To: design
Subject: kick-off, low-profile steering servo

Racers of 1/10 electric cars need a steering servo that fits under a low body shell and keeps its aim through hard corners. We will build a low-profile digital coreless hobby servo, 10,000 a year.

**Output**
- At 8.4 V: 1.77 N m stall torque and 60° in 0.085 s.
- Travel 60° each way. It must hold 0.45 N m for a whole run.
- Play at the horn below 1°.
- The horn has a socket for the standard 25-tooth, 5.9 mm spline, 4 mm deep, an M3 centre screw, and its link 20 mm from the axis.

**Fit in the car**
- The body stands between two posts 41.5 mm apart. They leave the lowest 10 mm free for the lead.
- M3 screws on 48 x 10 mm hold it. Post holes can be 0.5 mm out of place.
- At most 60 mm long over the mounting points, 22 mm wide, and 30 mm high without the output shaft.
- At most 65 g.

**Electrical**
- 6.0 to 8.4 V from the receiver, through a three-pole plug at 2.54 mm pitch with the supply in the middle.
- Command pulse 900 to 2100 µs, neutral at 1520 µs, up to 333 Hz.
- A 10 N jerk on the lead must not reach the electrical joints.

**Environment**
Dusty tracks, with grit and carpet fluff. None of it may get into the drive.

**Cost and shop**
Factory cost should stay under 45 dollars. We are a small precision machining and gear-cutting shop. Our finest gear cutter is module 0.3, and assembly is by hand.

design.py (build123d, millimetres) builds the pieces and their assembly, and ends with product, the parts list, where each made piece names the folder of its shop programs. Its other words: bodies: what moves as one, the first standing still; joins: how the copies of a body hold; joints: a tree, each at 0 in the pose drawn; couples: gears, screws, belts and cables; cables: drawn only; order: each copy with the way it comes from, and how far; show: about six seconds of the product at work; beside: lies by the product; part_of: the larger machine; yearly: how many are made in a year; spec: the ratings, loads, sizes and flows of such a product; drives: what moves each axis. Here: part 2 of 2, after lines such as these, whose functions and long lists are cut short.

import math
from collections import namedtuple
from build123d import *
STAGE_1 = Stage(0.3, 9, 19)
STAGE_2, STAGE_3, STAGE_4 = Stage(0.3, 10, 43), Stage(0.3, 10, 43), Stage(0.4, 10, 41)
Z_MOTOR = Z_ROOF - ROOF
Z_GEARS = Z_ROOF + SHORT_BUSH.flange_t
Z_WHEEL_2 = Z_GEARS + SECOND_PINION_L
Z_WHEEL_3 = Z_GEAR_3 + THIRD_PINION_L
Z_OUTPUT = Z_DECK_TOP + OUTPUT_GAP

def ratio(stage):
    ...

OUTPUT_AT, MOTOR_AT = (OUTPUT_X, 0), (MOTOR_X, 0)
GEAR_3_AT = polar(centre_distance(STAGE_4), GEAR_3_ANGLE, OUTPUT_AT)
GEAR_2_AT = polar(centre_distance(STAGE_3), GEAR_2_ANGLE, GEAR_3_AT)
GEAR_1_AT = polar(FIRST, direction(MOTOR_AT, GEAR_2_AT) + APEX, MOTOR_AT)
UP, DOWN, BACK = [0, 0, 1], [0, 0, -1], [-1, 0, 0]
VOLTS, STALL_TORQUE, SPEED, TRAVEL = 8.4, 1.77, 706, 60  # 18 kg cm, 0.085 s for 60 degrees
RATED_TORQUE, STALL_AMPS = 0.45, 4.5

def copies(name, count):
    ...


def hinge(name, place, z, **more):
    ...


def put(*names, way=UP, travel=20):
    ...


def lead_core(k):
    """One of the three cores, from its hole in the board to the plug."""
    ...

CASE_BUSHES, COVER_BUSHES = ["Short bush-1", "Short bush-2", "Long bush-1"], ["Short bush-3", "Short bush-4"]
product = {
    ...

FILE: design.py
    # All screws are set with thread locker. Thermal paste fills the motor's bore, and the lead is bonded into its strain relief.
    # Teeth, pins and bushes run in lithium EP grease with MoS2, of friction 0.08 to 0.1: the stall torque counts on it.
    # The two O-rings keep dust out and grease in once the top cover squeezes them; the servo isn't waterproof.
    "joins": [
        ["Motor can-1", "Control board-1", "solder"],
        ["Potentiometer body-1", "Control board-1", "solder"],
        ["Control board-1", "Middle case-1", "glue"],  # silicone, which peels off
        ["Insulating sheet-1", "Bottom cover-1", "glue"],
        *[[name, "Middle case-1", "press"] for name in CASE_BUSHES],
        *[[name, "Top cover-1", "press"] for name in COVER_BUSHES],
        ["Short pin-1", "Short bush-1", "rests"],  # a slip fit, down to the bush's floor; the top cover's bush shuts it in
        ["Long pin-1", "Long bush-1", "press"],
        ["Motor pinion-1", "Motor rotor-1", "glue"],  # retaining compound
        ["First pinion-1", "First wheel-1", "press"],
        ["Second pinion-1", "Second wheel-1", "press"],
        ["Third pinion-1", "Third wheel-1", "press"],
        ["Bearing outer ring-1", "Output gear-1", "press"],
        ["Bearing inner ring-2", "Output gear-1", "rests"],  # a slip fit, down to the hub, so that no force goes through the lower bearing
        ["Bearing inner ring-1", "Middle case-1", "rests"],  # a slip fit, down to the shoulder of the boss
        ["Potentiometer shaft-1", "Output gear-1", "press"],  # sprung by its slit, and parted by hand
        ["Case seal-1", "Middle case-1", "press"],  # stretched on
        ["Shaft seal-1", "Output gear-1", "press"],  # stretched on
    ],
    "joints": [
        hinge("output", OUTPUT_AT, Z_OUTPUT, range=[-TRAVEL, TRAVEL]),
        hinge("gear 3", GEAR_3_AT, Z_WHEEL_3),
        hinge("gear 2", GEAR_2_AT, Z_WHEEL_2, lifts_off=True),  # free in its lower bush while the top cover is off, and the other gears come off after it
        hinge("gear 1", GEAR_1_AT, Z_GEARS),
        hinge("rotor", MOTOR_AT, Z_MOTOR),
    ],
    "couples": [
        {"follows": "gear 3", "drive": "output", "ratio": -ratio(STAGE_4), "between": ["Third pinion-1", "Output gear-1"]},
        {"follows": "gear 2", "drive": "gear 3", "ratio": -ratio(STAGE_3), "between": ["Second pinion-1", "Third wheel-1"]},
        {"follows": "gear 1", "drive": "gear 2", "ratio": -ratio(STAGE_2), "between": ["First pinion-1", "Second wheel-1"]},
        {"follows": "rotor", "drive": "gear 1", "ratio": -ratio(STAGE_1), "between": ["Motor pinion-1", "First wheel-1"]},
    ],
    "drives": [{"joint": "output", "by": ["Motor can-1", "Motor rotor-1"], "rated": RATED_TORQUE, "peak": STALL_TORQUE, "speed": SPEED, "brake": False}],
    # Rails: VBAT, 6.0 to 8.4 V and 4.5 A at stall, from the receiver by the lead's middle core; 4 V, 20 mA, from U2 on the board.
    # Motor: H-bridge Q1 to Q4 with the gate drivers U3 and U4, through its two terminals, which are soldered into the board.
    # Potentiometer: 4 V, wiper to the converter of U1, and ground, by its three pins, which are soldered into the board.
    # Command: a pulse of 900 to 2100 us and 3.3 or 5 V on the lead's outer core, to U1.
    # U1's firmware is no part of this design; it has to cut the power back in a held stall. Cutting the supply stops the drive.
    "cables": [lead_core(k) for k in (-1, 0, 1)],
    "order": [
        put("Middle case-1"),
        put(*CASE_BUSHES),  # an anvil under roof and deck takes the force of these presses
        put("Long pin-1"),
        {"group": "motor", "steps": [put("Motor can-1", "Motor rotor-1"), put("Motor pinion-1")]},
        put("@motor", way=DOWN),
        put(*copies("Motor screw", 2)),
        put("Potentiometer body-1", "Potentiometer shaft-1", way=DOWN),
        put(*copies("Potentiometer screw", 2), way=DOWN),
        put("Control board-1", way=DOWN),
        # The strain relief slides on the lead from its bare end, before the cores are soldered; so it comes with the board, as the plug does.
        put("Strain relief-1", way=DOWN),
        put("Plug-1"),
        {"group": "floor", "steps": [put("Bottom cover-1"), put("Insulating sheet-1")]},
        put("@floor", way=DOWN),
        put(*copies("Bottom screw", 4), way=DOWN),
        {"group": "output", "steps": [put("Output gear-1"), put("Bearing inner ring-1", "Bearing outer ring-1", way=DOWN)]},
        put("@output"),
        {"group": "gear 3", "steps": [put("Third wheel-1"), put("Third pinion-1", way=DOWN)]},
        put("@gear 3"),
        put("Short pin-1"),
        {"group": "gear 1", "steps": [put("First wheel-1"), put("First pinion-1")]},
        put("@gear 1"),
        {"group": "gear 2", "steps": [put("Second wheel-1"), put("Second pinion-1", way=DOWN)]},
        put("@gear 2"),
        put("Bearing inner ring-2", "Bearing outer ring-2"),
        put("Shaft seal-1"),
        put("Case seal-1"),
        {"group": "cover", "steps": [put("Top cover-1"), put(*COVER_BUSHES, way=DOWN)]},
        put("@cover"),
        put(*copies("Top screw", 4)),
    ],
    # The servo takes load only with the top cover screwed on: it holds the upper bearing and the ends of the three pins.
    "beside": ["Top cover-1", *COVER_BUSHES, *copies("Top screw", 4)],
    "show": [
        {"move": {"output": TRAVEL}, "seconds": 1.5},
        {"move": {"output": -TRAVEL}, "seconds": 3},
        {"move": {"output": 0}, "seconds": 1.5},
    ],
    # The mass is that of the closed servo, with its top cover and screws; the power is that of a stall, which it bears for seconds only.
    "spec": {"grams": 55, "volts": VOLTS, "watts": round(VOLTS * STALL_AMPS), "loads": [{"joint": "output", "newton_metres": STALL_TORQUE}]},
}
